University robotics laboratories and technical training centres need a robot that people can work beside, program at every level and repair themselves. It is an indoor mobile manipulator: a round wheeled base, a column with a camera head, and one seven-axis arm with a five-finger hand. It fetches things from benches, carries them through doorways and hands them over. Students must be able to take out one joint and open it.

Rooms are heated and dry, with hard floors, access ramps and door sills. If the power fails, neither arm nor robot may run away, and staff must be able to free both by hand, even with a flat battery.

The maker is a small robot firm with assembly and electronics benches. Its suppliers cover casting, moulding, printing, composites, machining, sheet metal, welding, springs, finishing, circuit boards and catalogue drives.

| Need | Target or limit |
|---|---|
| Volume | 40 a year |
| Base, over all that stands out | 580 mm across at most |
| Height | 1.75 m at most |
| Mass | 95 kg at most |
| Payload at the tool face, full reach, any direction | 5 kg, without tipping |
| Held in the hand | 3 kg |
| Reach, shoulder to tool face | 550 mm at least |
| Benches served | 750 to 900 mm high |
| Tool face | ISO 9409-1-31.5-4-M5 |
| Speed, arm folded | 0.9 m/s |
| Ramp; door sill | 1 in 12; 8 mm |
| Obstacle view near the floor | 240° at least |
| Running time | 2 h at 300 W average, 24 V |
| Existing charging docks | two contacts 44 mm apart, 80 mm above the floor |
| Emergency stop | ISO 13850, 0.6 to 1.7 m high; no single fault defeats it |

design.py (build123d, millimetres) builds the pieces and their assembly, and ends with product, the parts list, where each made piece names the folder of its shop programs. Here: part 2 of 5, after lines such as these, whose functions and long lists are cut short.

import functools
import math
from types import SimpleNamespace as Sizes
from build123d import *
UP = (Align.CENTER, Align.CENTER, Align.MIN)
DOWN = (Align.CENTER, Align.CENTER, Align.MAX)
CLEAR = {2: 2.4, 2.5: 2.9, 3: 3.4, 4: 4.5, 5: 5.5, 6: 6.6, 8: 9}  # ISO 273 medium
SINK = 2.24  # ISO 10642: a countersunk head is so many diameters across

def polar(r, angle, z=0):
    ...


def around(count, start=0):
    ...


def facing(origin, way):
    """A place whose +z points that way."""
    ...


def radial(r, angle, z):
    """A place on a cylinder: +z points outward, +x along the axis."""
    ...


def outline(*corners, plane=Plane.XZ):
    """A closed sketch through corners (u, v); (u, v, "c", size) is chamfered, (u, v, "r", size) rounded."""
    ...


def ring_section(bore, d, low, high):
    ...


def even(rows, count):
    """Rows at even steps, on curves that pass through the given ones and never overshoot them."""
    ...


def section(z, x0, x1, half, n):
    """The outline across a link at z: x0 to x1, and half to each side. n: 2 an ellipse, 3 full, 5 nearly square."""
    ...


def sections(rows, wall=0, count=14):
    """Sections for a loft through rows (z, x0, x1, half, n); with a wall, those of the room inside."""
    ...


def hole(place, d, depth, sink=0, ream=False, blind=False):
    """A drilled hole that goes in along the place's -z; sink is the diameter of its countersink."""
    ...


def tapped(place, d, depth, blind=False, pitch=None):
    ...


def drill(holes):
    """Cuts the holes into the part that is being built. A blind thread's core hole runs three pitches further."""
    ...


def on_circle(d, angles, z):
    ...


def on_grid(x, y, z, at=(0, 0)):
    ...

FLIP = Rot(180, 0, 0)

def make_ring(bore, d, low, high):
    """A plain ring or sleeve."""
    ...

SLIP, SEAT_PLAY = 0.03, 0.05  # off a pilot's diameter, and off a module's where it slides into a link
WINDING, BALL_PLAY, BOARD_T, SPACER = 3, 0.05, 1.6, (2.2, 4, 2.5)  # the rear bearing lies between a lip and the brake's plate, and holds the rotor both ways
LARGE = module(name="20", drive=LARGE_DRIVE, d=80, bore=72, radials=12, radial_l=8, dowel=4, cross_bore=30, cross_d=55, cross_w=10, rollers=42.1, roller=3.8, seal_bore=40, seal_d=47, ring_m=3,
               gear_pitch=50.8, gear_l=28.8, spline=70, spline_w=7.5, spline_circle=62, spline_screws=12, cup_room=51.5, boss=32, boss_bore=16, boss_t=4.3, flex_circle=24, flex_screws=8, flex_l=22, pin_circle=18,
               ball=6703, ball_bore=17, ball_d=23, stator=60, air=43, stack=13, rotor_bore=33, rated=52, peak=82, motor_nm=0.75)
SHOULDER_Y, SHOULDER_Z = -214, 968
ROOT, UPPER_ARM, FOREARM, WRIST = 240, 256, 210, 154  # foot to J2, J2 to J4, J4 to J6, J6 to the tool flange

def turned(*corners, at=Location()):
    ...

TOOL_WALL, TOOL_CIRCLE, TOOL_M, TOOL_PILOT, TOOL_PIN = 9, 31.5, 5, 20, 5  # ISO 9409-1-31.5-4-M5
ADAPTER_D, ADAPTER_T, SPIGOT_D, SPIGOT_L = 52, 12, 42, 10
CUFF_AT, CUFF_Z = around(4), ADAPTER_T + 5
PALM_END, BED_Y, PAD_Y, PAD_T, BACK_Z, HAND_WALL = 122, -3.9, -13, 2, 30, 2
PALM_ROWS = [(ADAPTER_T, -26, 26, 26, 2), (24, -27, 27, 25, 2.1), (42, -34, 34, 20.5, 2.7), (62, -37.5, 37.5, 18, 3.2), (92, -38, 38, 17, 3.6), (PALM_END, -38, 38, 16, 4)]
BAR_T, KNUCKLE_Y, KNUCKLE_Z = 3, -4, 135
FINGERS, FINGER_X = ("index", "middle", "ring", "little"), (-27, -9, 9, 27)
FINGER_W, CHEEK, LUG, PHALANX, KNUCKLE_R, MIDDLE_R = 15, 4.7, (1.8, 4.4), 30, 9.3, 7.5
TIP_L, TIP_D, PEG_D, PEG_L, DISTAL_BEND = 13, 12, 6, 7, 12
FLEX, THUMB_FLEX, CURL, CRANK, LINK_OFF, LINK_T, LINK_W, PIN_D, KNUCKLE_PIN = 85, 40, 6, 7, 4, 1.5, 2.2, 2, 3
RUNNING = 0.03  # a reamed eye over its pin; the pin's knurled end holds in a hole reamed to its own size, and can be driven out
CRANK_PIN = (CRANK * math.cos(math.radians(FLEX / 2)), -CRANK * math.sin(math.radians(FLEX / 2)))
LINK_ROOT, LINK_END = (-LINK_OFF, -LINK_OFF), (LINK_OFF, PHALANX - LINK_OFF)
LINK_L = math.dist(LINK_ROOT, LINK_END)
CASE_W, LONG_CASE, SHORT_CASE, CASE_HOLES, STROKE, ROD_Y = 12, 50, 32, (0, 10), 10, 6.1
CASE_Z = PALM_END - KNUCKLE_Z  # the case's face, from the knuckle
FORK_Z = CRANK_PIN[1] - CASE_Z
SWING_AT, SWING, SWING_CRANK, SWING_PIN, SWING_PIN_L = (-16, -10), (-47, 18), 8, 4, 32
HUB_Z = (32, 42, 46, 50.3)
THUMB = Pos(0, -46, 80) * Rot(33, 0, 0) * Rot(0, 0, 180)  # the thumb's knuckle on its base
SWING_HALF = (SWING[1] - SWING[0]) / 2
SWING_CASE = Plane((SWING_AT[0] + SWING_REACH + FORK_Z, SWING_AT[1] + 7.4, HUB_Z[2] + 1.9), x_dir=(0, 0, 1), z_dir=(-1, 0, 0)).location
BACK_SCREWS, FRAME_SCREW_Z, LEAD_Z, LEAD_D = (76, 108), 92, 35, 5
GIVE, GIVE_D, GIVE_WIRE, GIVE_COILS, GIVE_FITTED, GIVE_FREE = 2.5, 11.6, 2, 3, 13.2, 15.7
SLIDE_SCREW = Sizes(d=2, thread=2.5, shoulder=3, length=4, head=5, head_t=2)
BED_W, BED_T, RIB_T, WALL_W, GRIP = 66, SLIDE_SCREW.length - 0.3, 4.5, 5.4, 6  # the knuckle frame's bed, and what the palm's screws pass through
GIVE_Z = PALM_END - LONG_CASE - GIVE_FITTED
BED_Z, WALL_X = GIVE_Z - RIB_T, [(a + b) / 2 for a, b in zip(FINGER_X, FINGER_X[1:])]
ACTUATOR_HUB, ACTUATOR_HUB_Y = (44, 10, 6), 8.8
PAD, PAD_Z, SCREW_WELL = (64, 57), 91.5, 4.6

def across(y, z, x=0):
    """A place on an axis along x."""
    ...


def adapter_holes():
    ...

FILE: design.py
def make_hand_adapter():
    pilot, spigot, top = (TOOL_PILOT - SLIP) / 2, SPIGOT_D / 2 - 0.1, ADAPTER_T + SPIGOT_L
    with BuildPart() as adapter:
        revolve(outline((6, -3), (pilot, -3, "c", 0.5), (pilot, 0), (ADAPTER_D / 2, 0, "c", 0.5), (ADAPTER_D / 2, ADAPTER_T, "c", 0.5), (spigot, ADAPTER_T), (spigot, top, "c", 0.5), (6, top)), Axis.Z)
        drill(adapter_holes())
    return adapter.part


@functools.cache
def palm_skin(wall=0):
    with BuildPart() as skin:
        loft(sections(PALM_ROWS if not wall else [*PALM_ROWS[:-1], (PALM_END + 1, *PALM_ROWS[-1][1:])], wall))
    return skin.part


def case_screw(length):
    """Where a screw enters an actuator's underside."""
    return Plane((0, -CASE_W / 2, -length + 8), z_dir=(0, -1, 0)).location


def finger_frame(x):
    return Pos(x, KNUCKLE_Y, KNUCKLE_Z)


FINGER_CASE = Pos(0, ROD_Y, CASE_Z)


def swing_screw():
    """Under the head of the screw that holds the actuator of the thumb's swing."""
    return SWING_CASE * case_screw(SHORT_CASE) * Pos(0, 0, GRIP)


def slide_screws(x):
    """Where the two shoulder screws that guide a finger's actuator seat on it."""
    return [finger_frame(x) * FINGER_CASE * case_screw(LONG_CASE - k) for k in CASE_HOLES]


def slide_slots(d, y):
    """They run back from those screws by as much as the actuators give."""
    with BuildSketch(Plane.XZ.offset(-y), mode=Mode.PRIVATE) as slots:
        with Locations(*[(p.position.X, p.position.Z - GIVE / 2 + 0.15) for x in FINGER_X for p in slide_screws(x)]):
            SlotCenterToCenter(GIVE, d + 0.3, rotation=90)
    return slots.sketch


def back_screws():
    return [facing((0, BED_Y - GRIP, z), (0, -1, 0)) for z in BACK_SCREWS]


def frame_screws():
    return [facing((x, BED_Y - GRIP, FRAME_SCREW_Z), (0, -1, 0)) for x in WALL_X[::2]]


def palm_holes():
    return [hole(p, CLEAR[2], GRIP) for p in [*back_screws(), *frame_screws(), swing_screw()]]


def swing_pin_holes():
    return [hole(Pos(*SWING_AT, ADAPTER_T + SPIGOT_L) * FLIP, SWING_PIN, SWING_PIN_L + 1, ream=True, blind=True)]


def make_palm():
    with BuildPart() as palm:
        add(palm_skin())
        with Locations((0, BED_Y, BACK_Z)):  # the back is a cover
            Box(90, 40, 100, align=(Align.CENTER, Align.MIN, Align.MIN), mode=Mode.SUBTRACT)
        with Locations((0, PAD_Y, 62)):
            Box(90, 20, 70, align=(Align.CENTER, Align.MAX, Align.MIN), mode=Mode.SUBTRACT)
        with Locations((0, BED_Y, BED_Z - 0.3)):
            Box(BED_W + 0.6, BED_T, 70, align=(Align.CENTER, Align.MAX, Align.MIN), mode=Mode.SUBTRACT)
        with Locations((0, 0, ADAPTER_T)):
            Cylinder(SPIGOT_D / 2 + 0.1, SPIGOT_L, align=UP, mode=Mode.SUBTRACT)
        with Locations(SWING_CASE * Pos(0, -CASE_W / 2, 0.2)):
            Box(CASE_W + 0.4, 20, SHORT_CASE + 0.4, align=(Align.CENTER, Align.MIN, Align.MAX), mode=Mode.SUBTRACT)
        with BuildSketch(Plane.XY.offset(HUB_Z[0] - 0.2)):  # room for the thumb to swing
            with Locations(SWING_AT):
                Polygon((12.8, 14), (-30, 14), (-30, -30), (20, -30), (12.8, -6), align=None)
        extrude(amount=HUB_Z[3] - HUB_Z[0] + 0.4, dir=(0, 0, 1), mode=Mode.SUBTRACT)
        extrude(slide_slots(SLIDE_SCREW.head + 0.7, BED_Y), amount=SLIDE_SCREW.length + SLIDE_SCREW.head_t + 0.5, mode=Mode.SUBTRACT)
        drill(palm_holes() + [hole(h.place * Pos(0, 0, 12), SCREW_WELL, 12) for h in palm_holes()])
        drill([hole(radial(ADAPTER_D / 2, angle, CUFF_Z), CLEAR[3], 6, sink=SINK * 3 + 0.4) for angle in CUFF_AT] + swing_pin_holes())
        drill([hole(radial(ADAPTER_D / 2 + 3, angle, CUFF_Z), SINK * 3 + 0.5, 2.8) for angle in CUFF_AT[::2]])
    return palm.part


def make_hand_back():
    with BuildPart() as back:
        add(palm_skin())
        add(palm_skin(HAND_WALL), mode=Mode.SUBTRACT)
        with Locations((0, BED_Y, BACK_Z + 0.2)):
            Box(90, 40, PALM_END - BACK_Z - 0.4, align=(Align.CENTER, Align.MIN, Align.MIN), mode=Mode.INTERSECT)
        add([(p * Pos(0, 0, -GRIP) * FLIP * Solid.make_cylinder(2.7, 30)) & palm_skin(1) for p in back_screws()])
        drill([hole(p * Pos(0, 0, -GRIP), 1.7, 10) for p in back_screws()] + [hole(across(3, LEAD_Z, 36), LEAD_D, 12)])
    return back.part


def make_palm_pad():
    with BuildPart() as pad:
        with BuildSketch():
            RectangleRounded(*PAD, 5)
            with Locations(*[(p.position.X, p.position.Z - PAD_Z) for p in frame_screws() + back_screws()]):
                Circle(SCREW_WELL / 2, mode=Mode.SUBTRACT)
        extrude(amount=PAD_T)
    return pad.part


def lug_outline():
    return outline((-7, CASE_Z + 1), (3.2, CASE_Z + 1), (3.2, 4.5, "r", 3), (-3, 4.5, "r", 3), (-7, -3, "r", 2), plane=Plane.YZ)


def add_lugs(at):
    for side in (-1, 1):
        extrude(at * Pos(side * LUG[0], 0, 0) * lug_outline(), amount=LUG[1] - LUG[0], dir=Plane(at).x_dir * side)


def lug_holes(at, start, length):
    """From x = start toward the middle."""
    turn = Location() if start > 0 else FLIP
    return [hole(at * across(0, 0, start) * turn, KNUCKLE_PIN + RUNNING, length, ream=True), hole(at * across(*LINK_ROOT, start) * turn, KNUCKLE_PIN, length, ream=True)]


def knuckle_frame_holes():
    return [h for side in (-1, 1) for h in lug_holes(finger_frame(0), side * (FINGER_X[-1] + LUG[1]), FINGER_X[1] - FINGER_X[0] + 2 * LUG[1])]


def make_knuckle_frame():
    """Lugs, bed, walls and rib are one piece, so the actuators' thrust stays inside it."""
    with BuildPart() as frame:
        extrude(section(*PALM_ROWS[-1]), amount=BAR_T, dir=(0, 0, 1))
        for x in FINGER_X:
            add_lugs(finger_frame(x))
            with Locations(finger_frame(x) * FINGER_CASE * Pos(0, -2, 0)):
                Box(3.6, 20, BAR_T, align=(Align.CENTER, Align.MIN, Align.MIN), mode=Mode.SUBTRACT)
        with Locations((0, PAD_Y - 1, PALM_END)):
            Box(90, 20, BAR_T, align=(Align.CENTER, Align.MAX, Align.MIN), mode=Mode.SUBTRACT)
        with Locations((0, BED_Y, BED_Z)):
            Box(BED_W, BED_T, PALM_END - BED_Z, align=(Align.CENTER, Align.MAX, Align.MIN))
            Box(BED_W - 1, CASE_W - 1, RIB_T, align=(Align.CENTER, Align.MIN, Align.MIN))
        with Locations(*[(x, BED_Y, BED_Z) for x in WALL_X]):
            Box(WALL_W, CASE_W - 1, PALM_END - BED_Z, align=(Align.CENTER, Align.MIN, Align.MIN))
        with Locations(*[(0, BED_Y, z) for z in BACK_SCREWS]):  # for the back's bosses
            Box(WALL_W + 1, CASE_W, 6.4, align=(Align.CENTER, Align.MIN, Align.CENTER), mode=Mode.SUBTRACT)
        with Locations(*[(x, KNUCKLE_Y + ROD_Y, GIVE_Z) for x in FINGER_X]):  # the springs' seats
            Cone(GIVE_D / 2 - GIVE_WIRE - 0.3, GIVE_D / 2 - GIVE_WIRE - 0.8, 3, align=UP)
        extrude(slide_slots(SLIDE_SCREW.shoulder, BED_Y), amount=BED_T, mode=Mode.SUBTRACT)
        drill(knuckle_frame_holes() + palm_holes()[:-1] + [hole(p * Pos(0, 0, -GRIP), 1.7, CASE_W) for p in frame_screws()])
    return frame.part


def proximal_holes():
    return [hole(across(*spot, FINGER_W / 2), d, FINGER_W, ream=True) for spot, d in (((0, 0), KNUCKLE_PIN), (CRANK_PIN, KNUCKLE_PIN), ((0, PHALANX), PIN_D))]


def make_proximal():
    lean, heel = math.asin((KNUCKLE_R - MIDDLE_R) / PHALANX), CASE_Z + BAR_T + 0.1
    root, end = [(r * math.cos(lean), z + r * math.sin(lean)) for r, z in ((KNUCKLE_R, 0), (MIDDLE_R, PHALANX))]
    with BuildPart() as phalanx:
        with BuildSketch(Plane.YZ):
            with BuildLine():
                Line(root, end)
                ThreePointArc(end, (0, PHALANX + MIDDLE_R), (-end[0], end[1]))
                Line((-end[0], end[1]), (-root[0], root[1]))
                ThreePointArc((-root[0], root[1]), polar(KNUCKLE_R, 225), polar(KNUCKLE_R, 255))
                FilletPolyline(polar(KNUCKLE_R, 255), (1, heel), (root[0], heel), root, radius=2.5)  # the heel backs the crank pin, and stops the open finger on the frame
            make_face()
        extrude(amount=FINGER_W / 2, both=True)
        fillet(phalanx.faces().filter_by(Axis.X).edges(), 1.2)
        Box(2 * CHEEK, 13.8, 3 * PHALANX, mode=Mode.SUBTRACT)
        with Locations((0, 0, 0), (0, 0, PHALANX + 1)):
            Box(2 * CHEEK, 24, 21, mode=Mode.SUBTRACT)
        drill(proximal_holes() + [hole(Rot(-CURL, 0, 0) * across(*LINK_ROOT, FINGER_W / 2), KNUCKLE_PIN + 0.4, FINGER_W)])  # the link's pin goes in through here
    return phalanx.part


def distal_holes():
    return [hole(across(0, 0, LUG[1]), PIN_D + RUNNING, 2 * LUG[1], ream=True), hole(across(LINK_OFF, -LINK_OFF, LUG[1]), PIN_D, 2 * LUG[1], ream=True)]


def make_distal(length):
    bend, end = Rot(DISTAL_BEND, 0, 0), length - TIP_L
    with BuildPart() as phalanx:
        loft([bend * section(9.8, -7.2, 7.2, 6.3, 3), bend * section(end, -TIP_D / 2, TIP_D / 2, TIP_D / 2, 2)])
        with Locations(bend * Pos(0, 0, end)):
            Cone(PEG_D / 2 - 0.05, PEG_D / 2 - 0.35, PEG_L - 0.2, align=UP)
        with Locations(across(0, 0)):
            Cylinder(7.9, 2 * LUG[1])
        with Locations(bend):
            Box(2 * LUG[1], 9.6, 10.5, align=UP)
        with Locations((0, 0, -2)):
            Box(LINK_T + 0.6, 20, 18, mode=Mode.SUBTRACT)
        drill(distal_holes())
    return phalanx.part


def make_fingertip():
    with BuildPart() as tip:
        revolve(outline((PEG_D / 2, 0), (TIP_D / 2, 0), (TIP_D / 2 - 0.9, TIP_L, "r", 4.8), (0, TIP_L), (0, PEG_L), (PEG_D / 2 - 0.3, PEG_L)), Axis.Z)
    return tip.part


def finger_link_outline():
    with BuildSketch() as link:
        with Locations((LINK_L / 2, 0)):
            Rectangle(LINK_L, LINK_W)
        for h in finger_link_holes():
            with Locations((h.place.position.X, 0)):
                Circle(round(h.d / 2 + 1.3, 1))
    return link.sketch


def finger_link_holes():
    return [hole(Pos(x, 0, LINK_T), d + RUNNING, LINK_T, ream=True) for x, d in ((0, KNUCKLE_PIN), (LINK_L, PIN_D))]


def make_finger_link():
    with BuildPart() as link:
        extrude(finger_link_outline(), amount=LINK_T)
        drill(finger_link_holes())
    return link.part


SWING_PIN_AT, SWING_PIN_DEPTH = polar(SWING_CRANK, 90 + SWING_HALF - SWING[1]), 10


def thumb_base_holes():
    return lug_holes(THUMB, LUG[1], 2 * LUG[1]) + [hole(Pos(0, 0, HUB_Z[3]), SWING_PIN + RUNNING, HUB_Z[3] - HUB_Z[0], ream=True),
                                                   hole(Pos(SWING_PIN_AT) * Pos(0, 0, HUB_Z[2]), PIN_D, HUB_Z[2] - HUB_Z[0], ream=True)]


def make_thumb_base():
    with BuildPart() as base:
        with BuildSketch(Plane(THUMB * Pos(0, 4.5, CASE_Z + BAR_T))):
            RectangleRounded(17, 17, 3.5)
        extrude(amount=-SHORT_CASE - BAR_T - 6)
        add_lugs(THUMB)
        with BuildSketch(Plane.XY.offset(HUB_Z[0])):
            with Locations((0, -10)):
                SlotCenterToCenter(20, 10, rotation=90)
        extrude(amount=HUB_Z[1] - HUB_Z[0])
        with BuildSketch(Plane.XY.offset(HUB_Z[0])):
            Circle(5)
            SlotCenterPoint(SWING_PIN_AT / 2, SWING_PIN_AT, 5.5)
        extrude(amount=HUB_Z[2] - HUB_Z[0])
        with Locations((0, 0, HUB_Z[2])):
            Cylinder(3.2, HUB_Z[3] - HUB_Z[2], align=UP)
        with Locations(THUMB * FINGER_CASE * Pos(0, -CASE_W / 2, 0)):
            Box(CASE_W + 0.4, 20, SHORT_CASE + 0.2, align=(Align.CENTER, Align.MIN, Align.MAX), mode=Mode.SUBTRACT)
        with Locations(THUMB * FINGER_CASE * Pos(0, -2, 0)):
            Box(3.6, 20, BAR_T, align=(Align.CENTER, Align.MIN, Align.MIN), mode=Mode.SUBTRACT)
        drill(thumb_base_holes() + [hole(THUMB * FINGER_CASE * case_screw(SHORT_CASE - CASE_HOLES[1]) * Pos(0, 0, 4.1), CLEAR[2], 4.2, sink=SINK * 2)])
        drill([hole(THUMB * FINGER_CASE * case_screw(SHORT_CASE + 4) * Pos(0, 0, 4.1), 3, 4.2)])  # for the actuator's lead
    return base.part


def make_actuator_case(length):
    """Coreless motor, gearing, screw and driver in one case; the rod leaves its face at z = 0."""
    with BuildPart() as case:
        Box(CASE_W, CASE_W, length, align=DOWN)
        chamfer(case.edges().filter_by(Axis.Z), 0.8)
        drill([hole(Pos(0, 0, 0), 3.1, 3)] + [hole(case_screw(length - k), 2, 3) for k in CASE_HOLES])
        with Locations((0, 0, -2)):
            Cylinder(2.6, STROKE + 3, align=DOWN, mode=Mode.SUBTRACT)
    return case.part


def make_actuator_rod(fork=False):
    """Drawn in. A finger's rod ends in a slotted eye; the one that swings the thumb, in a fork."""
    with BuildPart() as rod:
        revolve(outline((0, -STROKE - 5), (2.5, -STROKE - 5), (2.5, -STROKE - 2), (1.5, -STROKE - 2), (1.5, FORK_Z - 3), (0, FORK_Z - 3)), Axis.Z)
        with BuildSketch(Plane(across(0, FORK_Z))):
            with Locations((0.6 * fork, 0)):
                RectangleRounded(6 if fork else 7.4, 6.5, 1)
            with Locations((-2.1 * fork, 0)):
                SlotOverall(8.4 if fork else 5.1, (PIN_D if fork else KNUCKLE_PIN) + RUNNING, mode=Mode.SUBTRACT)
        extrude(amount=1.5, both=True)
    return rod.part


def make_give_spring():
    return make_ring(GIVE_D - 2 * GIVE_WIRE, GIVE_D, 0, GIVE_FITTED)  # the coil is drawn as its envelope


def make_actuator_hub():
    with BuildPart() as hub:
        Box(*ACTUATOR_HUB, align=UP)
    return hub.part


# ---------------------------------------------------------------- base

BASE_R, SHELL_T = 260, 4
RIM_Z, SKIRT_Z, FLOOR_Z, TRAY_Z, DECK_Z = 28, 55, 197, 245, 329  # the undersides, from the floor up
FLOOR_T, DECK_T, CHASSIS_Z, CHASSIS_T = 4, 8, 70, 15
CHASSIS_TOP, FLOOR_TOP, TRAY_TOP, DECK_TOP = CHASSIS_Z + CHASSIS_T, FLOOR_Z + FLOOR_T, TRAY_Z + FLOOR_T, DECK_Z + DECK_T
INSIDE_R, TRAY_R, SEAM = BASE_R - SHELL_T, BASE_R - SHELL_T - 0.5, 0.1  # the halves stand SEAM degrees short of each side
BUTTON_Z, CHARGE_Z, LAMP_Z, DOCK_TOP, DOCK_HALF = 280, 153, 117, 100, 11
RESET_AT = -50  # from the power button, on the left side
BEZEL_HOLE, BUTTON_BEZEL, CHARGE_BEZEL, PANEL_HOLE = 32, 37, 42, 22.2
COVER_R, COVER_EDGE, COVER_NECK, COVER_SCREW_R, TOP_SCREWS = 228, 358, 158, 208, around(6)
TAB_R, SEAM_TAB = 242, 84  # the screws in the deck's black rim; one stands on each side of a seam
COLLAR_ROWS = [(390, 168), (408, 151), (432, 134), (456, 124)]  # z, r
# Under the shells
WHEEL_D, WHEEL_W, TRACK, AXLE_D, WHEEL_BRAKE = 165, 46, 390, 16, (90, 20)
AXLE_Z = WHEEL_D / 2
FLAT, CLAMP_W, CLAMP_T, CLAMP_X, CLAMP_M = 1.5, 24, 10, 14, 6  # a plate is drawn up into the axle's flat, whose shoulders hold the axle endwise
FLAT_Z = AXLE_Z - AXLE_D / 2 + FLAT
# Each drive wheel trails from a hinge that stands high and ahead of it, so the harder it pulls, the harder it is pressed down: by 0.8 of its pull.
SUPPORT = Sizes(centre=23, foot=(42, 14, 6), width=20, height=37.5, holes=32, m=5, slit=1.5, clamp_z=33.5, clamp_m=4)  # SK12 shaft support
HINGE_X, HINGE_Z, HINGE_D, HINGE_L, HINGE_BUSH = 135, CHASSIS_TOP + SUPPORT.centre, 12, 60, Sizes(d=14, length=12, flange=20, flange_t=1)
CARRIER_Y, CARRIER_W, CARRIER_Z, CARRIER_TOP, CARRIER_TAIL, HINGE_R, KEEL_L, KEEL_Z = 152, 30, 103, 127, -63, 14, 40, FLAT_Z + 0.3
SPRING_X, SPRING_Z, SPRING_POCKET, BUMP_D, BUMP_L, BUMP_M = -48, CARRIER_TOP - 4, 26, 18, 60, 6
SPRING_D, SPRING_WIRE, SPRING_COILS, SPRING_FREE = 25, 1.8, 9, 128  # 51 N, which gives the tyre 110 N at rest: most of the weight stays on the castors
CASTOR_AT, CASTOR_HOLES, CASTOR_TRAIL, CASTOR_D = (284, 318), 48, 15, 50  # as far out as they can swivel
BALLAST_T, BALLAST_PLATES, BALLAST_R, BALLAST_X, BALLAST_Y, BALLAST_SCREWS = 25, 4, 250, -92, (105, 200), [(-116, 184), (-196, 122)]  # at the left rear, against the arm
TIP_STOP_AT, TIP_STOP_D, TIP_STOP_Z, TIP_STOP_GRIP = (440, 140), 25, 12, 43  # skids that clear a sill, and catch the base when it is pushed up off two castors
POST_AT, POST_AF, POST_M = (120, 210), 19, 8
BATTERY, STRAP_T, STRAP_W, STRAP_FOOT, STRAP_SCREWS, STRAP_HOLE = (240, 170, 105), 2, 50, 24, (30, 200), 6
FOAM_T, STRAP_H = 6, BATTERY[2] + 4  # the foam under the strap is squeezed by a third
ANGLE_X, ANGLE_H, ANGLE_SCREW_X = BATTERY[0] / 2 + 0.5, 20, 15  # with the front angle off, the battery slides out between the posts
DOCK_X, DOCK_SCREWS, CONTACT_Y, CONTACT_Z = -222, (-38, 38), 22, 88
LINER_R, SCANNER_X, SCANNER_HOLES, SONAR_AT, SONAR_Z, SONAR_D = 145, 205, 44, (-28, 28), 140, 18.2
REAR_SONAR_AT = (-20, 20)  # between the charging socket and the ballast
WIRE_HOLES, WIRE_HOLE_D = [(0, 112), (0, -112), (-122, 40)], 22
COMPUTER, COMPUTER_AT, COMPUTER_HOLES = (110, 150, 52), (140, 0), (80, 166)
DRIVER, DRIVER_AT, DRIVER_HOLES = (134, 90, 31), (0, 175), (144, 60)
SAFETY, SAFETY_AT, SAFETY_SPAN = (100, 115, 45), (-150, -70), 127
CONTACTOR, CONTACTOR_AT, CONTACTOR_SPAN, STUDS, STUD_L = (44, 64, 46), [(-22, -55), (-22, 55)], 76, (22, 30), 10
RESISTOR, RESISTOR_AT, RESISTOR_SPAN = (14, 28, 14), [(-98, 75), (-98, 97)], 36
RELAY, RELAY_AT, RELAY_SPAN = (20, 42, 26), (-112, 124), 52
STANDBY, STANDBY_AT, STANDBY_SPAN = (36, 72, 36), (150, -140), 82
MAIN_FUSE, MAIN_FUSE_AT, MAIN_FUSE_SPAN = (26, 56, 26), (-172, 62), 68
POWER_BOARD, POWER_AT, POWER_HOLES, STANDOFF_L = (170, 104), (0, -182), (160, 94), 8
POWER_SCREWS = [(x * POWER_HOLES[0] / 2, y * POWER_HOLES[1] / 2) for x in (-1, 0, 1) for y in (-1, 1)]
FUSE_PEGS = [(-24, 24), (22, 24)]
SOCKETS = {"battery": (-60, 14), "wheels": (-24, 44), "arm": (22, 44), "safety": (58, 45), "left brake": (77, 30), "right brake": (77, 20), "head": (75, -25), "computer": (12, -45), "signals": (64, -47),
           "socket": (-77, -8), "dock": (-77, -28), "lamp": (-56, -46), "button": (-34, -45), "standby": (-19, -9), "driver": (65, 33), "release": (65, 25)}  # on the power board
MAST_FOOT_D, MAST_FOOT_T, MAST_CIRCLE, MAST_AT, MAST_WAY = 200, 12, 172, around(8, 22.5), 40


def tab_angles(name, halves=(0,)):
    """Of a half shell that is drawn about +x."""
    angles = (-64, -20, 20, 64) if "skirt" in name else (-SEAM_TAB, *(angle for angle in TOP_SCREWS if polar(1, angle).X > 0), SEAM_TAB)
    return [half + angle for half in halves for angle in angles]


def castor_places():
    return on_grid(*CASTOR_AT, CHASSIS_Z)


PLATE_TURN = Rot(0, 0, 45)  # a castor's plate shows the rim its side


def support_places(side):
    return [Pos(HINGE_X, side * CARRIER_Y + k * (CARRIER_W + SUPPORT.foot[1] + 2 * HINGE_BUSH.flange_t + 0.2) / 2, CHASSIS_TOP) for k in (-1, 1)]


def support_screws(z):
    return [Pos(k * SUPPORT.holes / 2, 0, z) for k in (-1, 1)]


def battery_screws(z):
    return on_grid(*STRAP_SCREWS, z) + on_grid(2 * (ANGLE_X + ANGLE_SCREW_X), STRAP_SCREWS[0], z)


def ears(span, z=0):
    return [Pos(0, side * span / 2, z) for side in (-1, 1)]


MAIN_FUSE_PLACE, SAFETY_PLACE = Pos(*MAIN_FUSE_AT, CHASSIS_TOP), Pos(*SAFETY_AT, TRAY_TOP)
RELAY_PLACE, STANDBY_PLACE = Pos(*RELAY_AT, TRAY_TOP) * Rot(0, 0, 90), Pos(*STANDBY_AT, TRAY_TOP)
CONTACTOR_PLACES, RESISTOR_PLACES = ([Pos(*spot, TRAY_TOP) * Rot(0, 0, 90) for spot in spots] for spots in (CONTACTOR_AT, RESISTOR_AT))


def chassis_holes():
    return ([tapped(c * PLATE_TURN * p * FLIP, 6, CHASSIS_T) for c in castor_places() for p in on_grid(CASTOR_HOLES, CASTOR_HOLES, 0)]
            + [hole(p, CLEAR[POST_M], CHASSIS_T) for p in on_grid(*POST_AT, CHASSIS_TOP)]
            + [tapped(place * p, SUPPORT.m, CHASSIS_T) for side in (-1, 1) for place in support_places(side) for p in support_screws(0)]
            + [tapped(p, 8, CHASSIS_T) for p in on_grid(*TIP_STOP_AT, CHASSIS_TOP) + [Pos(*spot, CHASSIS_TOP) for spot in BALLAST_SCREWS]]
            + [tapped(p, 5, CHASSIS_T) for p in battery_screws(CHASSIS_TOP)]
            + [tapped(Pos(DOCK_X, y, CHASSIS_TOP), 5, CHASSIS_T) for y in DOCK_SCREWS]
            + [tapped(MAIN_FUSE_PLACE * p, 4, CHASSIS_T) for p in ears(MAIN_FUSE_SPAN)])


def chassis_outline():
    with BuildSketch() as plate:
        Circle(INSIDE_R - 1)
        with Locations((-INSIDE_R, 0)):
            RectangleRounded(44, 108, 4, mode=Mode.SUBTRACT)
        with BuildSketch(mode=Mode.SUBTRACT):
            for side in (-1, 1):
                with Locations((0, side * (TRACK / 2 + 25))):  # open to the rim, so the wheel draws out sideways
                    Rectangle(WHEEL_D + 10, WHEEL_W + 60)
                with Locations((0, side * (CARRIER_Y - 8))):
                    Rectangle(KEEL_L + 16, CARRIER_W + 32)
        fillet([v for v in plate.vertices() if abs(v.X) < WHEEL_D], 4)
    return plate.sketch


def make_chassis():
    with BuildPart() as chassis:
        extrude(Plane.XY.offset(CHASSIS_Z) * chassis_outline(), amount=CHASSIS_T)
        drill(chassis_holes())
    return chassis.part


def floor_holes():
    return ([hole(p, CLEAR[3], FLOOR_T) for p in on_grid(SCANNER_HOLES, SCANNER_HOLES, FLOOR_TOP, (SCANNER_X, 0))]
            + [hole(p, CLEAR[4], FLOOR_T) for p in on_circle(2 * TAB_R, tab_angles("skirt", around(2)), FLOOR_TOP)])  # a key reaches the skirts' screws through the scanner's slot


def shelf_outline(r, bump_stops=False):
    with BuildSketch() as plate:
        Circle(r)
        with GridLocations(*POST_AT, 2, 2):
            Circle(CLEAR[POST_M] / 2, mode=Mode.SUBTRACT)
        with Locations(*WIRE_HOLES):
            Circle(WIRE_HOLE_D / 2, mode=Mode.SUBTRACT)
        if bump_stops:
            with Locations((SPRING_X, -CARRIER_Y), (SPRING_X, CARRIER_Y)):
                Circle(CLEAR[BUMP_M] / 2, mode=Mode.SUBTRACT)
    return plate.sketch


def make_slot_floor():
    with BuildPart() as plate:
        extrude(Plane.XY.offset(FLOOR_Z) * shelf_outline(BASE_R, bump_stops=True), amount=FLOOR_T)
        drill(floor_holes())
    return plate.part


def tray_holes():
    return ([tapped(p, 4, FLOOR_T) for p in on_grid(*COMPUTER_HOLES, TRAY_TOP, COMPUTER_AT) + on_grid(*DRIVER_HOLES, TRAY_TOP, DRIVER_AT)]
            + [tapped(place * p, d, FLOOR_T) for place, span, d in ((SAFETY_PLACE, SAFETY_SPAN, 4), (RELAY_PLACE, RELAY_SPAN, 3), (STANDBY_PLACE, STANDBY_SPAN, 3)) for p in ears(span)]
            + [tapped(place * p, d, FLOOR_T) for places, span, d in ((CONTACTOR_PLACES, CONTACTOR_SPAN, 4), (RESISTOR_PLACES, RESISTOR_SPAN, 3)) for place in places for p in ears(span)]
            + [tapped(Pos(*POWER_AT, TRAY_TOP) * Pos(*spot), 3, FLOOR_T) for spot in POWER_SCREWS])


def make_tray():
    with BuildPart() as plate:
        extrude(Plane.XY.offset(TRAY_Z) * shelf_outline(TRAY_R), amount=FLOOR_T)
        drill(tray_holes())
    return plate.part


def deck_holes():
    return ([tapped(p, 8, DECK_T) for p in on_circle(MAST_CIRCLE, MAST_AT, DECK_TOP)]
            + [tapped(p, 4, DECK_T) for p in on_circle(2 * COVER_SCREW_R, TOP_SCREWS, DECK_TOP)]
            + [hole(p, CLEAR[4], DECK_T) for p in on_circle(2 * TAB_R, tab_angles("band", around(2)), DECK_TOP)])


def deck_outline():
    with BuildSketch() as plate:
        Circle(BASE_R)
        Circle(MAST_WAY / 2, mode=Mode.SUBTRACT)
        with GridLocations(*POST_AT, 2, 2):
            Circle(CLEAR[POST_M] / 2, mode=Mode.SUBTRACT)
    return plate.sketch


def make_deck():
    with BuildPart() as plate:
        extrude(Plane.XY.offset(DECK_Z) * deck_outline(), amount=DECK_T)
        drill(deck_holes())
    return plate.part


LOWER_POST, UPPER_POST, SPACER_L = FLOOR_Z - CHASSIS_TOP, DECK_Z - TRAY_TOP, TRAY_Z - FLOOR_TOP


def end_holes(length, d, depth):
    return [tapped(Pos(0, 0, length), d, depth, blind=True), tapped(FLIP, d, depth, blind=True)]


def post_holes(length):
    return end_holes(length, POST_M, 18)


def make_post(length):
    with BuildPart() as post:
        with BuildSketch():
            RegularPolygon(POST_AF / 2, 6, major_radius=False)
        extrude(amount=length)
        drill(post_holes(length))
    return post.part


def make_slot_spacer():
    return make_ring(10, 20, 0, SPACER_L)


def bump_stop_holes():
    return end_holes(BUMP_L, BUMP_M, 14)


def make_bump_stop():
    """It hangs inside the spring, and guides it."""
    with BuildPart() as stop:
        revolve(outline((0, 0), (BUMP_D / 2, 0, "c", 1), (BUMP_D / 2, BUMP_L, "c", 1), (0, BUMP_L)), Axis.Z)
        drill(bump_stop_holes())
    return stop.part


def make_wheel_spring():
    return make_ring(SPRING_D - 2 * SPRING_WIRE, SPRING_D, 0, FLOOR_Z - SPRING_Z)  # the coil is drawn as its envelope


def carrier_outline():
    nose, chin = HINGE_X + HINGE_R, HINGE_Z - HINGE_R
    return outline((CARRIER_TAIL, CARRIER_Z), (-KEEL_L / 2, CARRIER_Z, "r", 6.5), (-KEEL_L / 2, KEEL_Z), (KEEL_L / 2, KEEL_Z), (KEEL_L / 2, CARRIER_Z, "r", 6.5),
                   (nose, chin, "r", 10), (nose, CARRIER_TOP, "r", 10), (CARRIER_TAIL, CARRIER_TOP))


def carrier_swing():
    """Degrees down, until its tail lies on the chassis, and up, until the floor of the spring's pocket meets the bump stop's edge."""
    tail, stop = Vector(HINGE_X - CARRIER_TAIL, HINGE_Z - CARRIER_Z), Vector(HINGE_X - SPRING_X + BUMP_D / 2 - 1, FLOOR_Z - BUMP_L - HINGE_Z)
    return [round(math.degrees(math.asin(arm.Y / arm.length) - math.asin(height / arm.length)), 2) for arm, height in ((tail, SUPPORT.centre), (stop, SPRING_Z - HINGE_Z))]


def carrier_holes():
    return [hole(Pos(x, 0, CARRIER_TOP), CLEAR[CLAMP_M], CARRIER_TOP - KEEL_Z) for x in (-CLAMP_X, CLAMP_X)]


def make_wheel_carrier():
    with BuildPart() as carrier:
        extrude(carrier_outline(), amount=CARRIER_W / 2, both=True)
        drill([hole(facing((0, CARRIER_W / 2, AXLE_Z), (0, 1, 0)), AXLE_D, CARRIER_W), hole(Pos(SPRING_X, 0, CARRIER_TOP), SPRING_POCKET, CARRIER_TOP - SPRING_Z)] + carrier_holes())
        drill([hole(facing((HINGE_X, side * CARRIER_W / 2, HINGE_Z), (0, side, 0)), HINGE_BUSH.d, CARRIER_W / 2, sink=HINGE_BUSH.d + 1) for side in (-1, 1)])
    return carrier.part


def make_hinge_bush():
    """Its flange seats on z = 0."""
    b = HINGE_BUSH
    with BuildPart() as bush:
        revolve(outline((HINGE_D / 2 + 0.025, b.flange_t), (b.flange / 2, b.flange_t), (b.flange / 2, 0), (b.d / 2 + 0.02, 0), (b.d / 2 + 0.02, b.flange_t - b.length, "c", 0.3), (HINGE_D / 2 + 0.025, b.flange_t - b.length)), Axis.Z)
    return bush.part


SUPPORT_CLAMP = across(0, SUPPORT.clamp_z, SUPPORT.width / 2 - 4)


def make_shaft_support():
    s = SUPPORT
    with BuildPart() as support:
        Box(*s.foot, align=UP)
        Box(s.width, s.foot[1], s.height, align=UP)
        with Locations((0, 0, s.centre)):
            Box(s.slit, s.foot[1], s.height, align=UP, mode=Mode.SUBTRACT)
        drill([hole(facing((0, s.foot[1] / 2, s.centre), (0, 1, 0)), HINGE_D, s.foot[1])] + [hole(p, CLEAR[s.m], s.foot[2]) for p in support_screws(s.foot[2])])
        drill([hole(SUPPORT_CLAMP * Pos(0, 0, 4), d, depth) for d, depth in ((7.4, 4), (CLEAR[s.clamp_m], s.width / 2), (s.clamp_m, s.width))])
    return support.part


def ballast_outline():
    with BuildSketch() as plate:
        with Locations((BALLAST_X, BALLAST_Y[0])):
            Rectangle(BALLAST_R, BALLAST_Y[1] - BALLAST_Y[0], align=(Align.MAX, Align.MIN))
        Circle(BALLAST_R, mode=Mode.INTERSECT)
        fillet(plate.vertices(), 6)
    return plate.sketch


def ballast_holes():
    return [hole(Pos(*spot, BALLAST_T), CLEAR[8], BALLAST_T) for spot in BALLAST_SCREWS]


def make_ballast_plate():
    with BuildPart() as plate:
        extrude(ballast_outline(), amount=BALLAST_T)
        drill(ballast_holes())
    return plate.part


def make_tip_stop():
    """It hangs from z = 0."""
    low = TIP_STOP_Z - CHASSIS_Z
    with BuildPart() as stop:
        revolve(outline((CLEAR[8] / 2, 0), (TIP_STOP_D / 2, 0), (TIP_STOP_D / 2, low, "c", 2), (7, low), (7, -TIP_STOP_GRIP), (CLEAR[8] / 2, -TIP_STOP_GRIP)), Axis.Z)
    return stop.part


def clamp_holes():
    return [tapped(Pos(x, 0, CLAMP_T), CLAMP_M, CLAMP_T) for x in (-CLAMP_X, CLAMP_X)]


def clamp_outline():
    with BuildSketch() as plate:
        RectangleRounded(KEEL_L, CLAMP_W, 2)
    return plate.sketch


def make_axle_clamp():
    with BuildPart() as clamp:
        extrude(clamp_outline(), amount=CLAMP_T)
        drill(clamp_holes())
    return clamp.part


def make_hub_stator():
    """Axle, windings, encoder and the brake's coil; z runs outward from the wheel's middle, and the axle's flat faces -y."""
    shoulder, brake, end = CARRIER_Y + CARRIER_W / 2 - TRACK / 2, WHEEL_BRAKE[0] / 2 - 4, WHEEL_W / 2 + WHEEL_BRAKE[1] - 4
    with BuildPart() as stator:
        revolve(outline((4, shoulder - CARRIER_W), (AXLE_D / 2 - 0.01, shoulder - CARRIER_W, "c", 0.8), (AXLE_D / 2 - 0.01, shoulder), (12, shoulder), (12, -14), (53, -14), (53, 14), (12, 14),
                        (12, 22), (brake, 22), (brake, end), (0, end), (0, -20), (4, -20)), Axis.Z)
        with Locations((0, FLAT - AXLE_D / 2, shoulder - CARRIER_W / 2)):
            Box(AXLE_D, 4, CLAMP_W + 0.6, align=(Align.CENTER, Align.MAX, Align.CENTER), mode=Mode.SUBTRACT)
    return stator.part


def make_hub_wheel():
    w, r, drum, end = WHEEL_W / 2, WHEEL_D / 2, WHEEL_BRAKE[0] / 2, WHEEL_W / 2 + WHEEL_BRAKE[1]
    with BuildPart() as wheel:  # magnets, rim, solid tyre and the brake's cover, on two bearings
        revolve(outline((12.05, -w), (58, -w), (60, 2 - w), (64, -w), (r, -w, "r", 12), (r, w, "r", 12), (64, w), (60, w - 2), (58, w), (drum, w), (drum, end, "c", 2), (0, end), (0, end - 3), (drum - 3, end - 3),
                        (drum - 3, 21.8), (12.05, 21.8), (12.05, 14.2), (18, 14.2), (18, 16), (54, 16), (54, -16), (18, -16), (18, -14.2), (12.05, -14.2)), Axis.Z)
    return wheel.part


CASTOR_AXLE = CASTOR_D / 2 - CHASSIS_Z


def make_castor_plate():
    with BuildPart() as plate:
        with BuildSketch():
            RectangleRounded(60, 60, 5)
            with GridLocations(CASTOR_HOLES, CASTOR_HOLES, 2, 2):
                Circle(3.1, mode=Mode.SUBTRACT)
        extrude(amount=-2)
        revolve(outline((0, -2), (14.4, -2), (18.4, -5.6), (4, -5.6), (4, -12.2), (5.8, -12.2), (3.6, -14), (0, -14)), Axis.Z)  # ball race and king pin
    return plate.part

def make_castor_fork():
    with BuildPart() as fork:
        extrude(outline((20, -10), (-20, -10), (-CASTOR_TRAIL - 9, CASTOR_AXLE - 8, "r", 6), (-CASTOR_TRAIL + 5, CASTOR_AXLE - 8, "r", 5), (20, -18)), amount=14.5, both=True)
        with Locations((0, 0, -12)):
            Box(100, 25, 60, align=DOWN, mode=Mode.SUBTRACT)
        revolve(outline((0, -10), (20, -10), (18.4, -5.8), (0, -5.8)), Axis.Z)
        Cylinder(4.1, 30, mode=Mode.SUBTRACT)
        with Locations(Pos(-CASTOR_TRAIL, 0, CASTOR_AXLE) * Rot(90, 0, 0)):
            Cylinder(3, 35)
    return fork.part


def make_castor_wheel():
    r = CASTOR_D / 2
    with BuildPart() as wheel:
        side = [(3.1, 12.3), (7.4, 12.3), (7.4, 4), (16.5, 4), (16.5, 9.4), (19, 9.4), (19, 10), (r, 10, "r", 3.2)]
        add(turned(*side, *[(u, -v, *rest) for u, v, *rest in side[::-1]], at=Pos(-CASTOR_TRAIL, 0, CASTOR_AXLE) * Rot(90, 0, 0)))
    return wheel.part


def make_battery():
    with BuildPart() as pack:
        Box(*BATTERY, align=UP)
        fillet(pack.edges(), 4)
        with Locations((-BATTERY[0] / 2, WIRE_HOLES[2][1], 50)):  # its plug
            Box(24, 26, 18)
    return pack.part


def make_battery_pad():
    with BuildPart() as pad:
        with BuildSketch():
            RectangleRounded(STRAP_W, BATTERY[1] - 20, 5)
        extrude(amount=FOAM_T)
    return pad.part


def make_battery_strap():
    half, top, t = BATTERY[1] / 2 + 0.5, STRAP_H, STRAP_T
    side = [(half + t + STRAP_FOOT, 0), (half + t + STRAP_FOOT, t), (half + t, t, "r", t), (half + t, top + t, "r", 2 * t)]
    under = [(half, top, "r", t), (half, 0, "r", 2 * t)]
    mirrored = lambda corners: [(-c[0], *c[1:]) for c in corners[::-1]]
    with BuildPart() as strap:
        extrude(outline(*side, *mirrored(side), *mirrored(under), *under, plane=Plane.YZ), amount=STRAP_W / 2, both=True)
        drill([hole(p, STRAP_HOLE, t) for p in on_grid(*STRAP_SCREWS, t)])
    return strap.part


def make_battery_angle():
    t = STRAP_T
    with BuildPart() as angle:
        extrude(outline((0, 0, "r", 2 * t), (STRAP_FOOT + t, 0), (STRAP_FOOT + t, t), (t, t, "r", t), (t, ANGLE_H), (0, ANGLE_H)), amount=STRAP_W / 2, both=True)
        drill([hole(Pos(ANGLE_SCREW_X, side * STRAP_SCREWS[0] / 2, t), STRAP_HOLE, t) for side in (-1, 1)])
    return angle.part


def arc_body(section_sketch, start, end):
    """A section in XZ swept about z between two angles."""
    return Solid.revolve((Rot(0, 0, start) * section_sketch).face(), end - start, Axis.Z)


def shell_holes(name):
    """Angle, height and diameter of the round holes in a half shell, which is drawn about +x."""
    return {"front skirt": [(angle, SONAR_Z, SONAR_D) for angle in SONAR_AT], "rear skirt": [(0, CHARGE_Z, BEZEL_HOLE), (0, LAMP_Z, 8)] + [(angle, SONAR_Z, SONAR_D) for angle in REAR_SONAR_AT],
            "front band": [], "rear band": [(0, BUTTON_Z, BEZEL_HOLE), (RESET_AT, BUTTON_Z, BEZEL_HOLE)]}[name]


def shell_span(name):
    return (SKIRT_Z, FLOOR_Z - 0.5) if "skirt" in name else (TRAY_Z, DECK_Z)


def make_half_shell(name):
    with BuildPart() as shell:
        add(arc_body(ring_section(2 * INSIDE_R, 2 * BASE_R, *shell_span(name)), SEAM - 90, 90 - SEAM))
        for angle, z, d in shell_holes(name):
            drill([hole(radial(BASE_R + 1, angle, z), d, 2 * SHELL_T)])
        if name == "rear skirt":
            add(arc_body(ring_section(2 * INSIDE_R - 4, 2 * BASE_R + 4, SKIRT_Z - 1, DOCK_TOP), -DOCK_HALF, DOCK_HALF), mode=Mode.SUBTRACT)
    return shell.part


def make_rim_half():
    with BuildPart() as rim:
        add(arc_body(outline((BASE_R - 9, RIM_Z), (BASE_R, RIM_Z, "r", 7), (BASE_R, SKIRT_Z), (INSIDE_R - 0.1, SKIRT_Z), (INSIDE_R - 0.1, SKIRT_Z + 8), (INSIDE_R - 2.5, SKIRT_Z + 8),
                             (INSIDE_R - 2.5, SKIRT_Z - 3), (BASE_R - 3, SKIRT_Z - 7), (BASE_R - 3, RIM_Z + 3, "r", 4), (BASE_R - 9, RIM_Z + 3)), SEAM - 90, 90 - SEAM))
        with Locations((0, 0, RIM_Z)):  # room for the castors to swivel
            Cylinder(INSIDE_R - 0.5, 20, mode=Mode.SUBTRACT)
    return rim.part


TAB_H = 14


def make_shell_tab():
    """Bonded inside a shell; it seats on z = 0, where its insert takes a screw from above."""
    with BuildPart() as tab:
        with BuildSketch():
            with Locations((TAB_R + 8, 0)):
                RectangleRounded(30, 22, 4)
            Circle(INSIDE_R, mode=Mode.INTERSECT)
            with Locations((TAB_R, 0)):
                Circle(2.5, mode=Mode.SUBTRACT)
        extrude(amount=TAB_H)
    return tab.part


BEZEL_OUT, BEZEL_IN = 1.5, -5


def make_bezel(d):
    """z points out of the shell, whose axis lies along x."""
    with BuildPart() as bezel:
        revolve(outline((PANEL_HOLE / 2, -1.5), (d / 2, -1.5), (d / 2, BEZEL_OUT, "r", 1), (PANEL_HOLE / 2, BEZEL_OUT)), Axis.Z)
        with Locations(across(0, -BASE_R)):
            Cylinder(BASE_R, 2 * d, rotation=(0, 0, 180), mode=Mode.SUBTRACT)
        revolve(ring_section(PANEL_HOLE, BEZEL_HOLE - 0.2, BEZEL_IN, 0.5), Axis.Z)
    return bezel.part


def make_panel_unit(head, height, d, depth):
    """A button, socket, lamp or sensor for a round hole; its head seats on z = 0."""
    with BuildPart() as unit:
        revolve(outline((0, -depth), (d / 2 - 1, -depth), (d / 2 - 1, 4 - depth), (d / 2, 4 - depth), (d / 2, 0), (head / 2, 0), (head / 2, height, "c", 0.8), (0.35 * head, height), (0.35 * head, height - 0.4), (0, height - 0.4)), Axis.Z)
    return unit.part


def make_panel_nut(d, flats, height):
    with BuildPart() as nut:
        with BuildSketch():
            RegularPolygon(flats / 2, 6, major_radius=False)
            Circle(d / 2, mode=Mode.SUBTRACT)
        extrude(amount=-height)
    return nut.part


DOCK_FACE, DOCK_T, CONTACT_D, CONTACT_T, CONTACT_SHANK = -250, 6, 16, 5, 8


def contact_places():
    return [facing((DOCK_FACE, y, CONTACT_Z - 8), (-1, 0, 0)) for y in (-CONTACT_Y, CONTACT_Y)]


def make_dock_block():
    with BuildPart() as block:
        extrude(outline((DOCK_FACE, SKIRT_Z + 2), (DOCK_FACE + DOCK_T, SKIRT_Z + 2), (DOCK_FACE + DOCK_T, DOCK_TOP + 4), (DOCK_FACE, DOCK_TOP + 4)), amount=49, both=True)
        for y in DOCK_SCREWS:
            with Locations((DOCK_FACE + 5, y, CHASSIS_TOP)):
                Box(DOCK_X - DOCK_FACE + 4, 18, 8, align=(Align.MIN, Align.CENTER, Align.MIN))
        drill([hole(Pos(DOCK_X, y, CHASSIS_TOP + 8), CLEAR[5], 8) for y in DOCK_SCREWS] + [hole(p, CONTACT_SHANK + 0.3, DOCK_T) for p in contact_places()])
        with Locations((0, 0, SKIRT_Z)):
            Cylinder(INSIDE_R - 3, DOCK_TOP, align=UP, mode=Mode.INTERSECT)
    return block.part


def contact_holes():
    return [tapped(Pos(0, 0, CONTACT_T), 4, CONTACT_T + DOCK_T)]


def make_dock_contact():
    """Its shank goes through the block, so the lead's lug is clamped on metal."""
    with BuildPart() as contact:
        revolve(outline((0, -DOCK_T), (CONTACT_SHANK / 2, -DOCK_T, "c", 0.3), (CONTACT_SHANK / 2, 0), (CONTACT_D / 2, 0), (CONTACT_D / 2, CONTACT_T, "c", 1), (0, CONTACT_T)), Axis.Z)
        drill(contact_holes())
    return contact.part


def make_slot_liner():
    with BuildPart() as liner:
        with BuildSketch(Plane.XY.offset(FLOOR_TOP)):
            Circle(LINER_R)
            Circle(LINER_R - 3, mode=Mode.SUBTRACT)
        extrude(amount=SPACER_L - 0.3)
        with BuildSketch(Plane.XY.offset(FLOOR_TOP)):  # eyes round the spacers
            for p in on_grid(*POST_AT, 0):
                with Locations(Rot(0, 0, math.degrees(math.atan2(p.position.Y, p.position.X))) * Pos(LINER_R - 11, 0)):
                    Rectangle(19, 12)
            with GridLocations(*POST_AT, 2, 2):
                Circle(13.5)
                Circle(10.3, mode=Mode.SUBTRACT)
        extrude(amount=8)
        drill([hole(radial(LINER_R + 1, 0, FLOOR_TOP + 8), 9, 6)])  # for the scanner's lead
    return liner.part


def make_scanner():
    with BuildPart() as scanner:
        with BuildSketch():
            RectangleRounded(58, 58, 8)
        extrude(amount=16)
        revolve(outline((0, 16), (28, 16), (26, 39, "r", 3), (0, 39)), Axis.Z)
        drill([hole(p * FLIP, 3, 7) for p in on_grid(SCANNER_HOLES, SCANNER_HOLES, 0)])
    return scanner.part


def make_flanged_box(size, holes):
    """A computer or driver in a finned case, on a base plate with four holes."""
    with BuildPart() as box:
        Box(*size, align=UP)
        with Locations((0, 0, size[2])):
            with GridLocations(size[0] / 8, 0, 7, 1):
                Box(size[0] / 16, size[1], 12, mode=Mode.SUBTRACT)
        Box(max(size[0], holes[0] + 10), max(size[1], holes[1] + 10), 2, align=UP)
        drill([hole(p, CLEAR[4], 2) for p in on_grid(*holes, 2)])
    return box.part


def make_eared_unit(size, span, d, studs=None):
    """A case on a foot with a screw hole at each end; a contactor has four studs on top."""
    with BuildPart() as case:
        Box(*size, align=UP)
        chamfer(case.edges().group_by(Axis.Z)[-1], 1.5)
        Box(min(size[0], 24), span + 2.5 * d, 2, align=UP)
        drill([hole(p, CLEAR[d], 2) for p in ears(span, 2)])
        if studs:
            with Locations(*on_grid(*studs, size[2])):
                Cylinder(3, STUD_L, align=UP)
    return case.part


def make_power_board():
    with BuildPart() as board:
        with BuildSketch():
            Rectangle(*POWER_BOARD)
            with Locations(*POWER_SCREWS):
                Circle(1.6, mode=Mode.SUBTRACT)
            with Locations(*FUSE_PEGS):
                Circle(1.2, mode=Mode.SUBTRACT)
        extrude(amount=BOARD_T)
    return board.part


def make_standoff():
    with BuildPart() as standoff:
        with BuildSketch():
            RegularPolygon(2.75, 6, major_radius=False, rotation=30)
        extrude(amount=STANDOFF_L)
        revolve(outline((0, 0), (3.25, 0, "c", 0.44), (3.25, STANDOFF_L, "c", 0.44), (0, STANDOFF_L)), Axis.Z, mode=Mode.INTERSECT)
        revolve(outline((0, -FLOOR_T), (1.5, -FLOOR_T, "c", 0.3), (1.5, -0.75), (1.175, -0.75), (1.175, 0), (0, 0)), Axis.Z)
        drill([hole(Pos(0, 0, STANDOFF_L), 3, 6)])
    return standoff.part


def make_grommet():
    a, b = WIRE_HOLE_D / 2 - 2, WIRE_HOLE_D / 2
    with BuildPart() as grommet:
        revolve(outline((a, -2), (b + 1.5, -2), (b + 1.5, 0), (b, 0), (b, FLOOR_T), (b + 1.5, FLOOR_T), (b + 1.5, FLOOR_T + 2), (a, FLOOR_T + 2)), Axis.Z)
    return grommet.part


COVER_T, COVER_TOP = 3, 396
COVER_SLOPE = (COLLAR_ROWS[0][0] - COVER_EDGE) / (COVER_R - 1.5 - COLLAR_ROWS[0][1])
BOSS_SEAT = 359


def cover_z(r, under=False):
    return COLLAR_ROWS[0][0] + (COLLAR_ROWS[0][1] - r) * COVER_SLOPE - under * COVER_T * math.hypot(1, COVER_SLOPE)


def cover_inside(low, high):
    """The inner face, from the rim at low to the neck at high."""
    edge, neck, draft = COVER_R - 1.5 - COVER_T + 0.1, COVER_NECK + 6 - COVER_T, 1.5 / (COVER_EDGE - DECK_TOP)
    return [(COVER_R - COVER_T + draft * (DECK_TOP - low), low), (edge, cover_z(edge, True), "r", 4), (neck - 4, cover_z(neck - 4, True)), (neck - 4 - draft * (high - cover_z(neck - 4, True)), high)]


def cover_holes():
    return [hole(p, 8.5, 12) for p in on_circle(2 * COVER_SCREW_R, TOP_SCREWS, cover_z(COVER_SCREW_R) + 3)]


def make_cover():
    with BuildPart() as cover:
        revolve(outline((COVER_R, DECK_TOP + 0.3), (COVER_R - 1.5, COVER_EDGE, "r", 4 + COVER_T), (COVER_NECK + 1.8, cover_z(COVER_NECK + 1.8)), (COVER_NECK + 1.7, COVER_TOP), *cover_inside(DECK_TOP + 0.3, COVER_TOP)[::-1]), Axis.Z)
        drill(cover_holes())
    return cover.part


def make_cover_boss():
    with BuildPart() as boss:
        with Locations((COVER_SCREW_R, 0, DECK_TOP)):
            Cylinder(9, 40, align=UP)
        revolve(outline(*[(r, cover_z(r, True)) for r in (COVER_SCREW_R - 12, COVER_SCREW_R + 12)], (COVER_SCREW_R + 12, 400), (COVER_SCREW_R - 12, 400)), Axis.Z, mode=Mode.SUBTRACT)
        drill([hole(Pos(COVER_SCREW_R, 0, 380), 8.5, 380 - BOSS_SEAT), hole(Pos(COVER_SCREW_R, 0, BOSS_SEAT), CLEAR[4], BOSS_SEAT - DECK_TOP)])
    return boss.part


# ---------------------------------------------------------------- column

WAIST_R, COLUMN_T, RING_H, LOWER_RING_Z, UPPER_RING_Z, COLUMN_TOP = 86.5, 3, 14, 817, 1091, 1388
LOWER_ROWS = [(COLLAR_ROWS[-1][0], 123), (533, 110), (575, 103), (656, 93), (735, 87.5), (LOWER_RING_Z, WAIST_R)]
UPPER_ROWS = [(UPPER_RING_Z + RING_H, WAIST_R), (1170, 87), (1222, 89.5), (1285, 96), (1341, 105.5), (COLUMN_TOP, 114)]
CARRIER_AT, LOWER_SCREWS_Z, CARRIER_R = around(5, 36), 580, 95.5
MIDDLE_AT, MIDDLE_IN, STOP_Z, STOP_R = (60, 120, 240, 300), 30, 732, 88.5
STOP_AT, STOP_DISC, STOP_DISC_T = (180, 0), 38, 1  # a stop button at the rear and one in front, each on a yellow disc
MAST, MAST_T, MAST_TOP = (120, 60), 4, 1330
MAST_Z, FOOT_Y = DECK_TOP + MAST_FOOT_T, SHOULDER_Y + ROOT
GUSSET, GUSSET_T, BACKING, BACKING_T = (55, 85), 8, 90, 10
HUB_H, HUB_T, HUB_M, WEB = 20, 4, 4, 3
STOP_WAY_Z, ARM_WAY_Z, PEDESTAL_HOLE = LOWER_RING_Z - 25, SHOULDER_Z - 85, LARGE.d + 0.5  # where the stop button's and the arm's leads leave the mast


def curved_wall(rows, inset):
    return [(r - inset, z) for z, r in even(rows, 10)]


def turned_curve(rows, inset=0, top_radius=0, past=0):
    """The solid inside a smooth outline through rows (z, r)."""
    points = curved_wall(rows, inset)
    with BuildPart() as solid:
        with BuildSketch(Plane.XZ) as half:
            with BuildLine():
                Spline(*points)
                Polyline(points[-1], (0, points[-1][1] + past), (0, points[0][1] - past), points[0])
            make_face()
            if top_radius:
                fillet(half.vertices().sort_by_distance((*points[-1], 0))[0], top_radius)
        revolve(axis=Axis.Z)
    return solid.part


def make_collar():
    (low, foot), (top, neck) = COLLAR_ROWS[0], COLLAR_ROWS[-1]
    spigot = LOWER_ROWS[0][1] - COLUMN_T - 0.4
    with BuildPart() as collar:
        add(turned_curve(COLLAR_ROWS))
        add(turned_curve(COLLAR_ROWS, 4, past=1), mode=Mode.SUBTRACT)
        revolve(outline((spigot - 2.5, top - 4), (neck - 1, top - 4), (neck - 1, top), (spigot, top), (spigot - 1.6, top + 8), (spigot - 3.6, top + 8)), Axis.Z)
        revolve(outline((0, low - 3), (foot + 2, low - 3), (foot + 2, low + 8), (foot - 2, low + 8), (foot - 2, cover_z(foot - 2)), (COVER_NECK + 2.1, cover_z(COVER_NECK + 2.1)), (COVER_NECK + 2.1, COVER_TOP + 0.3), (0, COVER_TOP + 0.3)), Axis.Z, mode=Mode.SUBTRACT)
    return collar.part


LOWER_SEAT_R, COLUMN_SEAM = CARRIER_R + 3.8, 0.8


def stop_places():
    return [radial(STOP_R, angle, STOP_Z) for angle in STOP_AT]


def make_lower_shell():
    with BuildPart() as shell:
        add(turned_curve(LOWER_ROWS))
        add(turned_curve(LOWER_ROWS, COLUMN_T, past=1), mode=Mode.SUBTRACT)
        revolve(outline((CARRIER_R + 0.3, LOWER_SCREWS_Z - 8), (102, LOWER_SCREWS_Z - 16), (97.5, LOWER_SCREWS_Z + 22), (CARRIER_R + 0.3, LOWER_SCREWS_Z + 22)), Axis.Z)
        with Locations(*stop_places()):
            Cylinder(STOP_DISC / 2, 5, align=DOWN)
        drill([hole(place, 16.2, 8) for place in stop_places()] + [hole(radial(LOWER_SEAT_R + 6, angle, LOWER_SCREWS_Z), 7.2, 6) for angle in CARRIER_AT])
        drill([hole(radial(LOWER_SEAT_R, angle, LOWER_SCREWS_Z), 3.9, 5) for angle in CARRIER_AT])
        with BuildSketch(Plane.YZ):  # a seam runs up each side
            with BuildLine():
                floor = curved_wall(LOWER_ROWS, COLUMN_SEAM)
                Spline(*floor)
                Polyline(floor[-1], (BASE_R, floor[-1][1]), (BASE_R, floor[0][1]), floor[0])
            make_face()
            mirror(about=Plane.YZ)
        extrude(amount=COLUMN_SEAM / 2, both=True, mode=Mode.SUBTRACT)
    return shell.part


def make_stop_button():
    with BuildPart() as button:
        revolve(outline((0, -24), (7, -24), (7, -11), (8, -11), (8, 0), (10, 0), (10, 5, "c", 1), (6.5, 5), (6.5, 9), (15, 9, "r", 1.5), (15, 21, "r", 7), (0, 21)), Axis.Z)
    return button.part


def hub_screws(z):
    """Under the heads of the two screws that hold a carrier or ring on the mast."""
    return [facing((0, side * (MAST[1] / 2 + HUB_T), z), (0, side, 0)) for side in (-1, 1)]


def add_hub(z, r):
    """A web of radius r at z, and a sleeve on it that fits round the mast."""
    with BuildSketch(Plane.XY.offset(z), mode=Mode.PRIVATE) as web:
        Circle(r)
        with GridLocations(0, 112, 1, 2):
            SlotOverall(64, 26, mode=Mode.SUBTRACT)
    with BuildSketch(Plane.XY.offset(z), mode=Mode.PRIVATE) as sleeve:
        RectangleRounded(MAST[0] + 2 * HUB_T, MAST[1] + 2 * HUB_T, HUB_T)
    extrude(web.sketch, amount=WEB)
    extrude(sleeve.sketch, amount=HUB_H)
    with Locations((0, 0, z)):
        Box(MAST[0] + 0.6, MAST[1] + 0.6, HUB_H, align=UP, mode=Mode.SUBTRACT)
    drill([hole(p, CLEAR[HUB_M], HUB_T) for p in hub_screws(z + 12)])


def make_shell_carrier():
    with BuildPart() as carrier:
        add_hub(-8, CARRIER_R - 1)
        revolve(ring_section(2 * CARRIER_R - 5, 2 * CARRIER_R, -8, 6), Axis.Z)
        with Locations(*[radial(CARRIER_R - 1, angle, 0) for angle in CARRIER_AT]):
            Box(12, 10, 12, align=DOWN)
        drill([hole(radial(CARRIER_R, angle, 0), 2.8, 13) for angle in CARRIER_AT])
    return carrier.part


SPIGOT_R, MIDDLE_SEAT_R = WAIST_R - COLUMN_T - 0.3, WAIST_R - 1.2


def make_column_ring():
    """Its black face runs from z = 0 to RING_H; the long spigot above carries the middle shells."""
    top = RING_H + MIDDLE_IN + 7
    with BuildPart() as ring:
        revolve(outline((SPIGOT_R - 2.5, -8), (SPIGOT_R, -8, "c", 0.8), (SPIGOT_R, 0), (WAIST_R, 0), (WAIST_R, RING_H), (SPIGOT_R, RING_H), (SPIGOT_R, top), (SPIGOT_R - 2.5, top)), Axis.Z)
        add_hub(RING_H, SPIGOT_R - 1)
        with Locations(*[radial(SPIGOT_R - 1, angle, RING_H + MIDDLE_IN) for angle in MIDDLE_AT]):
            Cylinder(4.5, 11, align=DOWN)
        drill([hole(radial(SPIGOT_R, angle, RING_H + MIDDLE_IN), 2.8, 12) for angle in MIDDLE_AT] + [hole(radial(SPIGOT_R, angle, RING_H + 12), 12, 4) for angle in (90, 270)])
    return ring.part


def middle_screws(side):
    return [radial(MIDDLE_SEAT_R, angle, z) for angle in MIDDLE_AT for z in (LOWER_RING_Z + RING_H + MIDDLE_IN, UPPER_RING_Z - MIDDLE_IN) if side * polar(1, angle).X > 0]


RELEASE_AT, RELEASE_Z, RELEASE_R, RELEASE_BUTTON = {"Wheel": 50, "Arm": 72}, 1030, WAIST_R - 2.5, (18, 1.5, 16, 20)  # two sunk buttons on the left side let the brakes go


def release_places():
    return [radial(RELEASE_R, angle, RELEASE_Z) for angle in RELEASE_AT.values()]


def make_middle_shell(side):
    """side: 1 is the front half, -1 the rear."""
    with BuildPart() as shell:
        add(arc_body(ring_section(2 * (WAIST_R - COLUMN_T), 2 * WAIST_R, LOWER_RING_Z + RING_H, UPPER_RING_Z - 0.3), SEAM - 90 * side, 180 - SEAM - 90 * side))
        drill([hole(radial(WAIST_R + 1, -90, SHOULDER_Z), LARGE.d + 2, 25)] + [hole(p * Pos(0, 0, 2), d, depth) for p in middle_screws(side) for d, depth in ((7.2, 2), (3.9, 6))])
        if side > 0:
            with Locations(*[p * Pos(0, 0, 1) for p in release_places()]):
                Cylinder(12.5, COLUMN_T + 1, align=DOWN)
            drill([hole(p * Pos(0, 0, 3), d, depth) for p in release_places() for d, depth in ((RELEASE_BUTTON[0] + 2, 3), (RELEASE_BUTTON[2] + 0.4, 8))])
    return shell.part
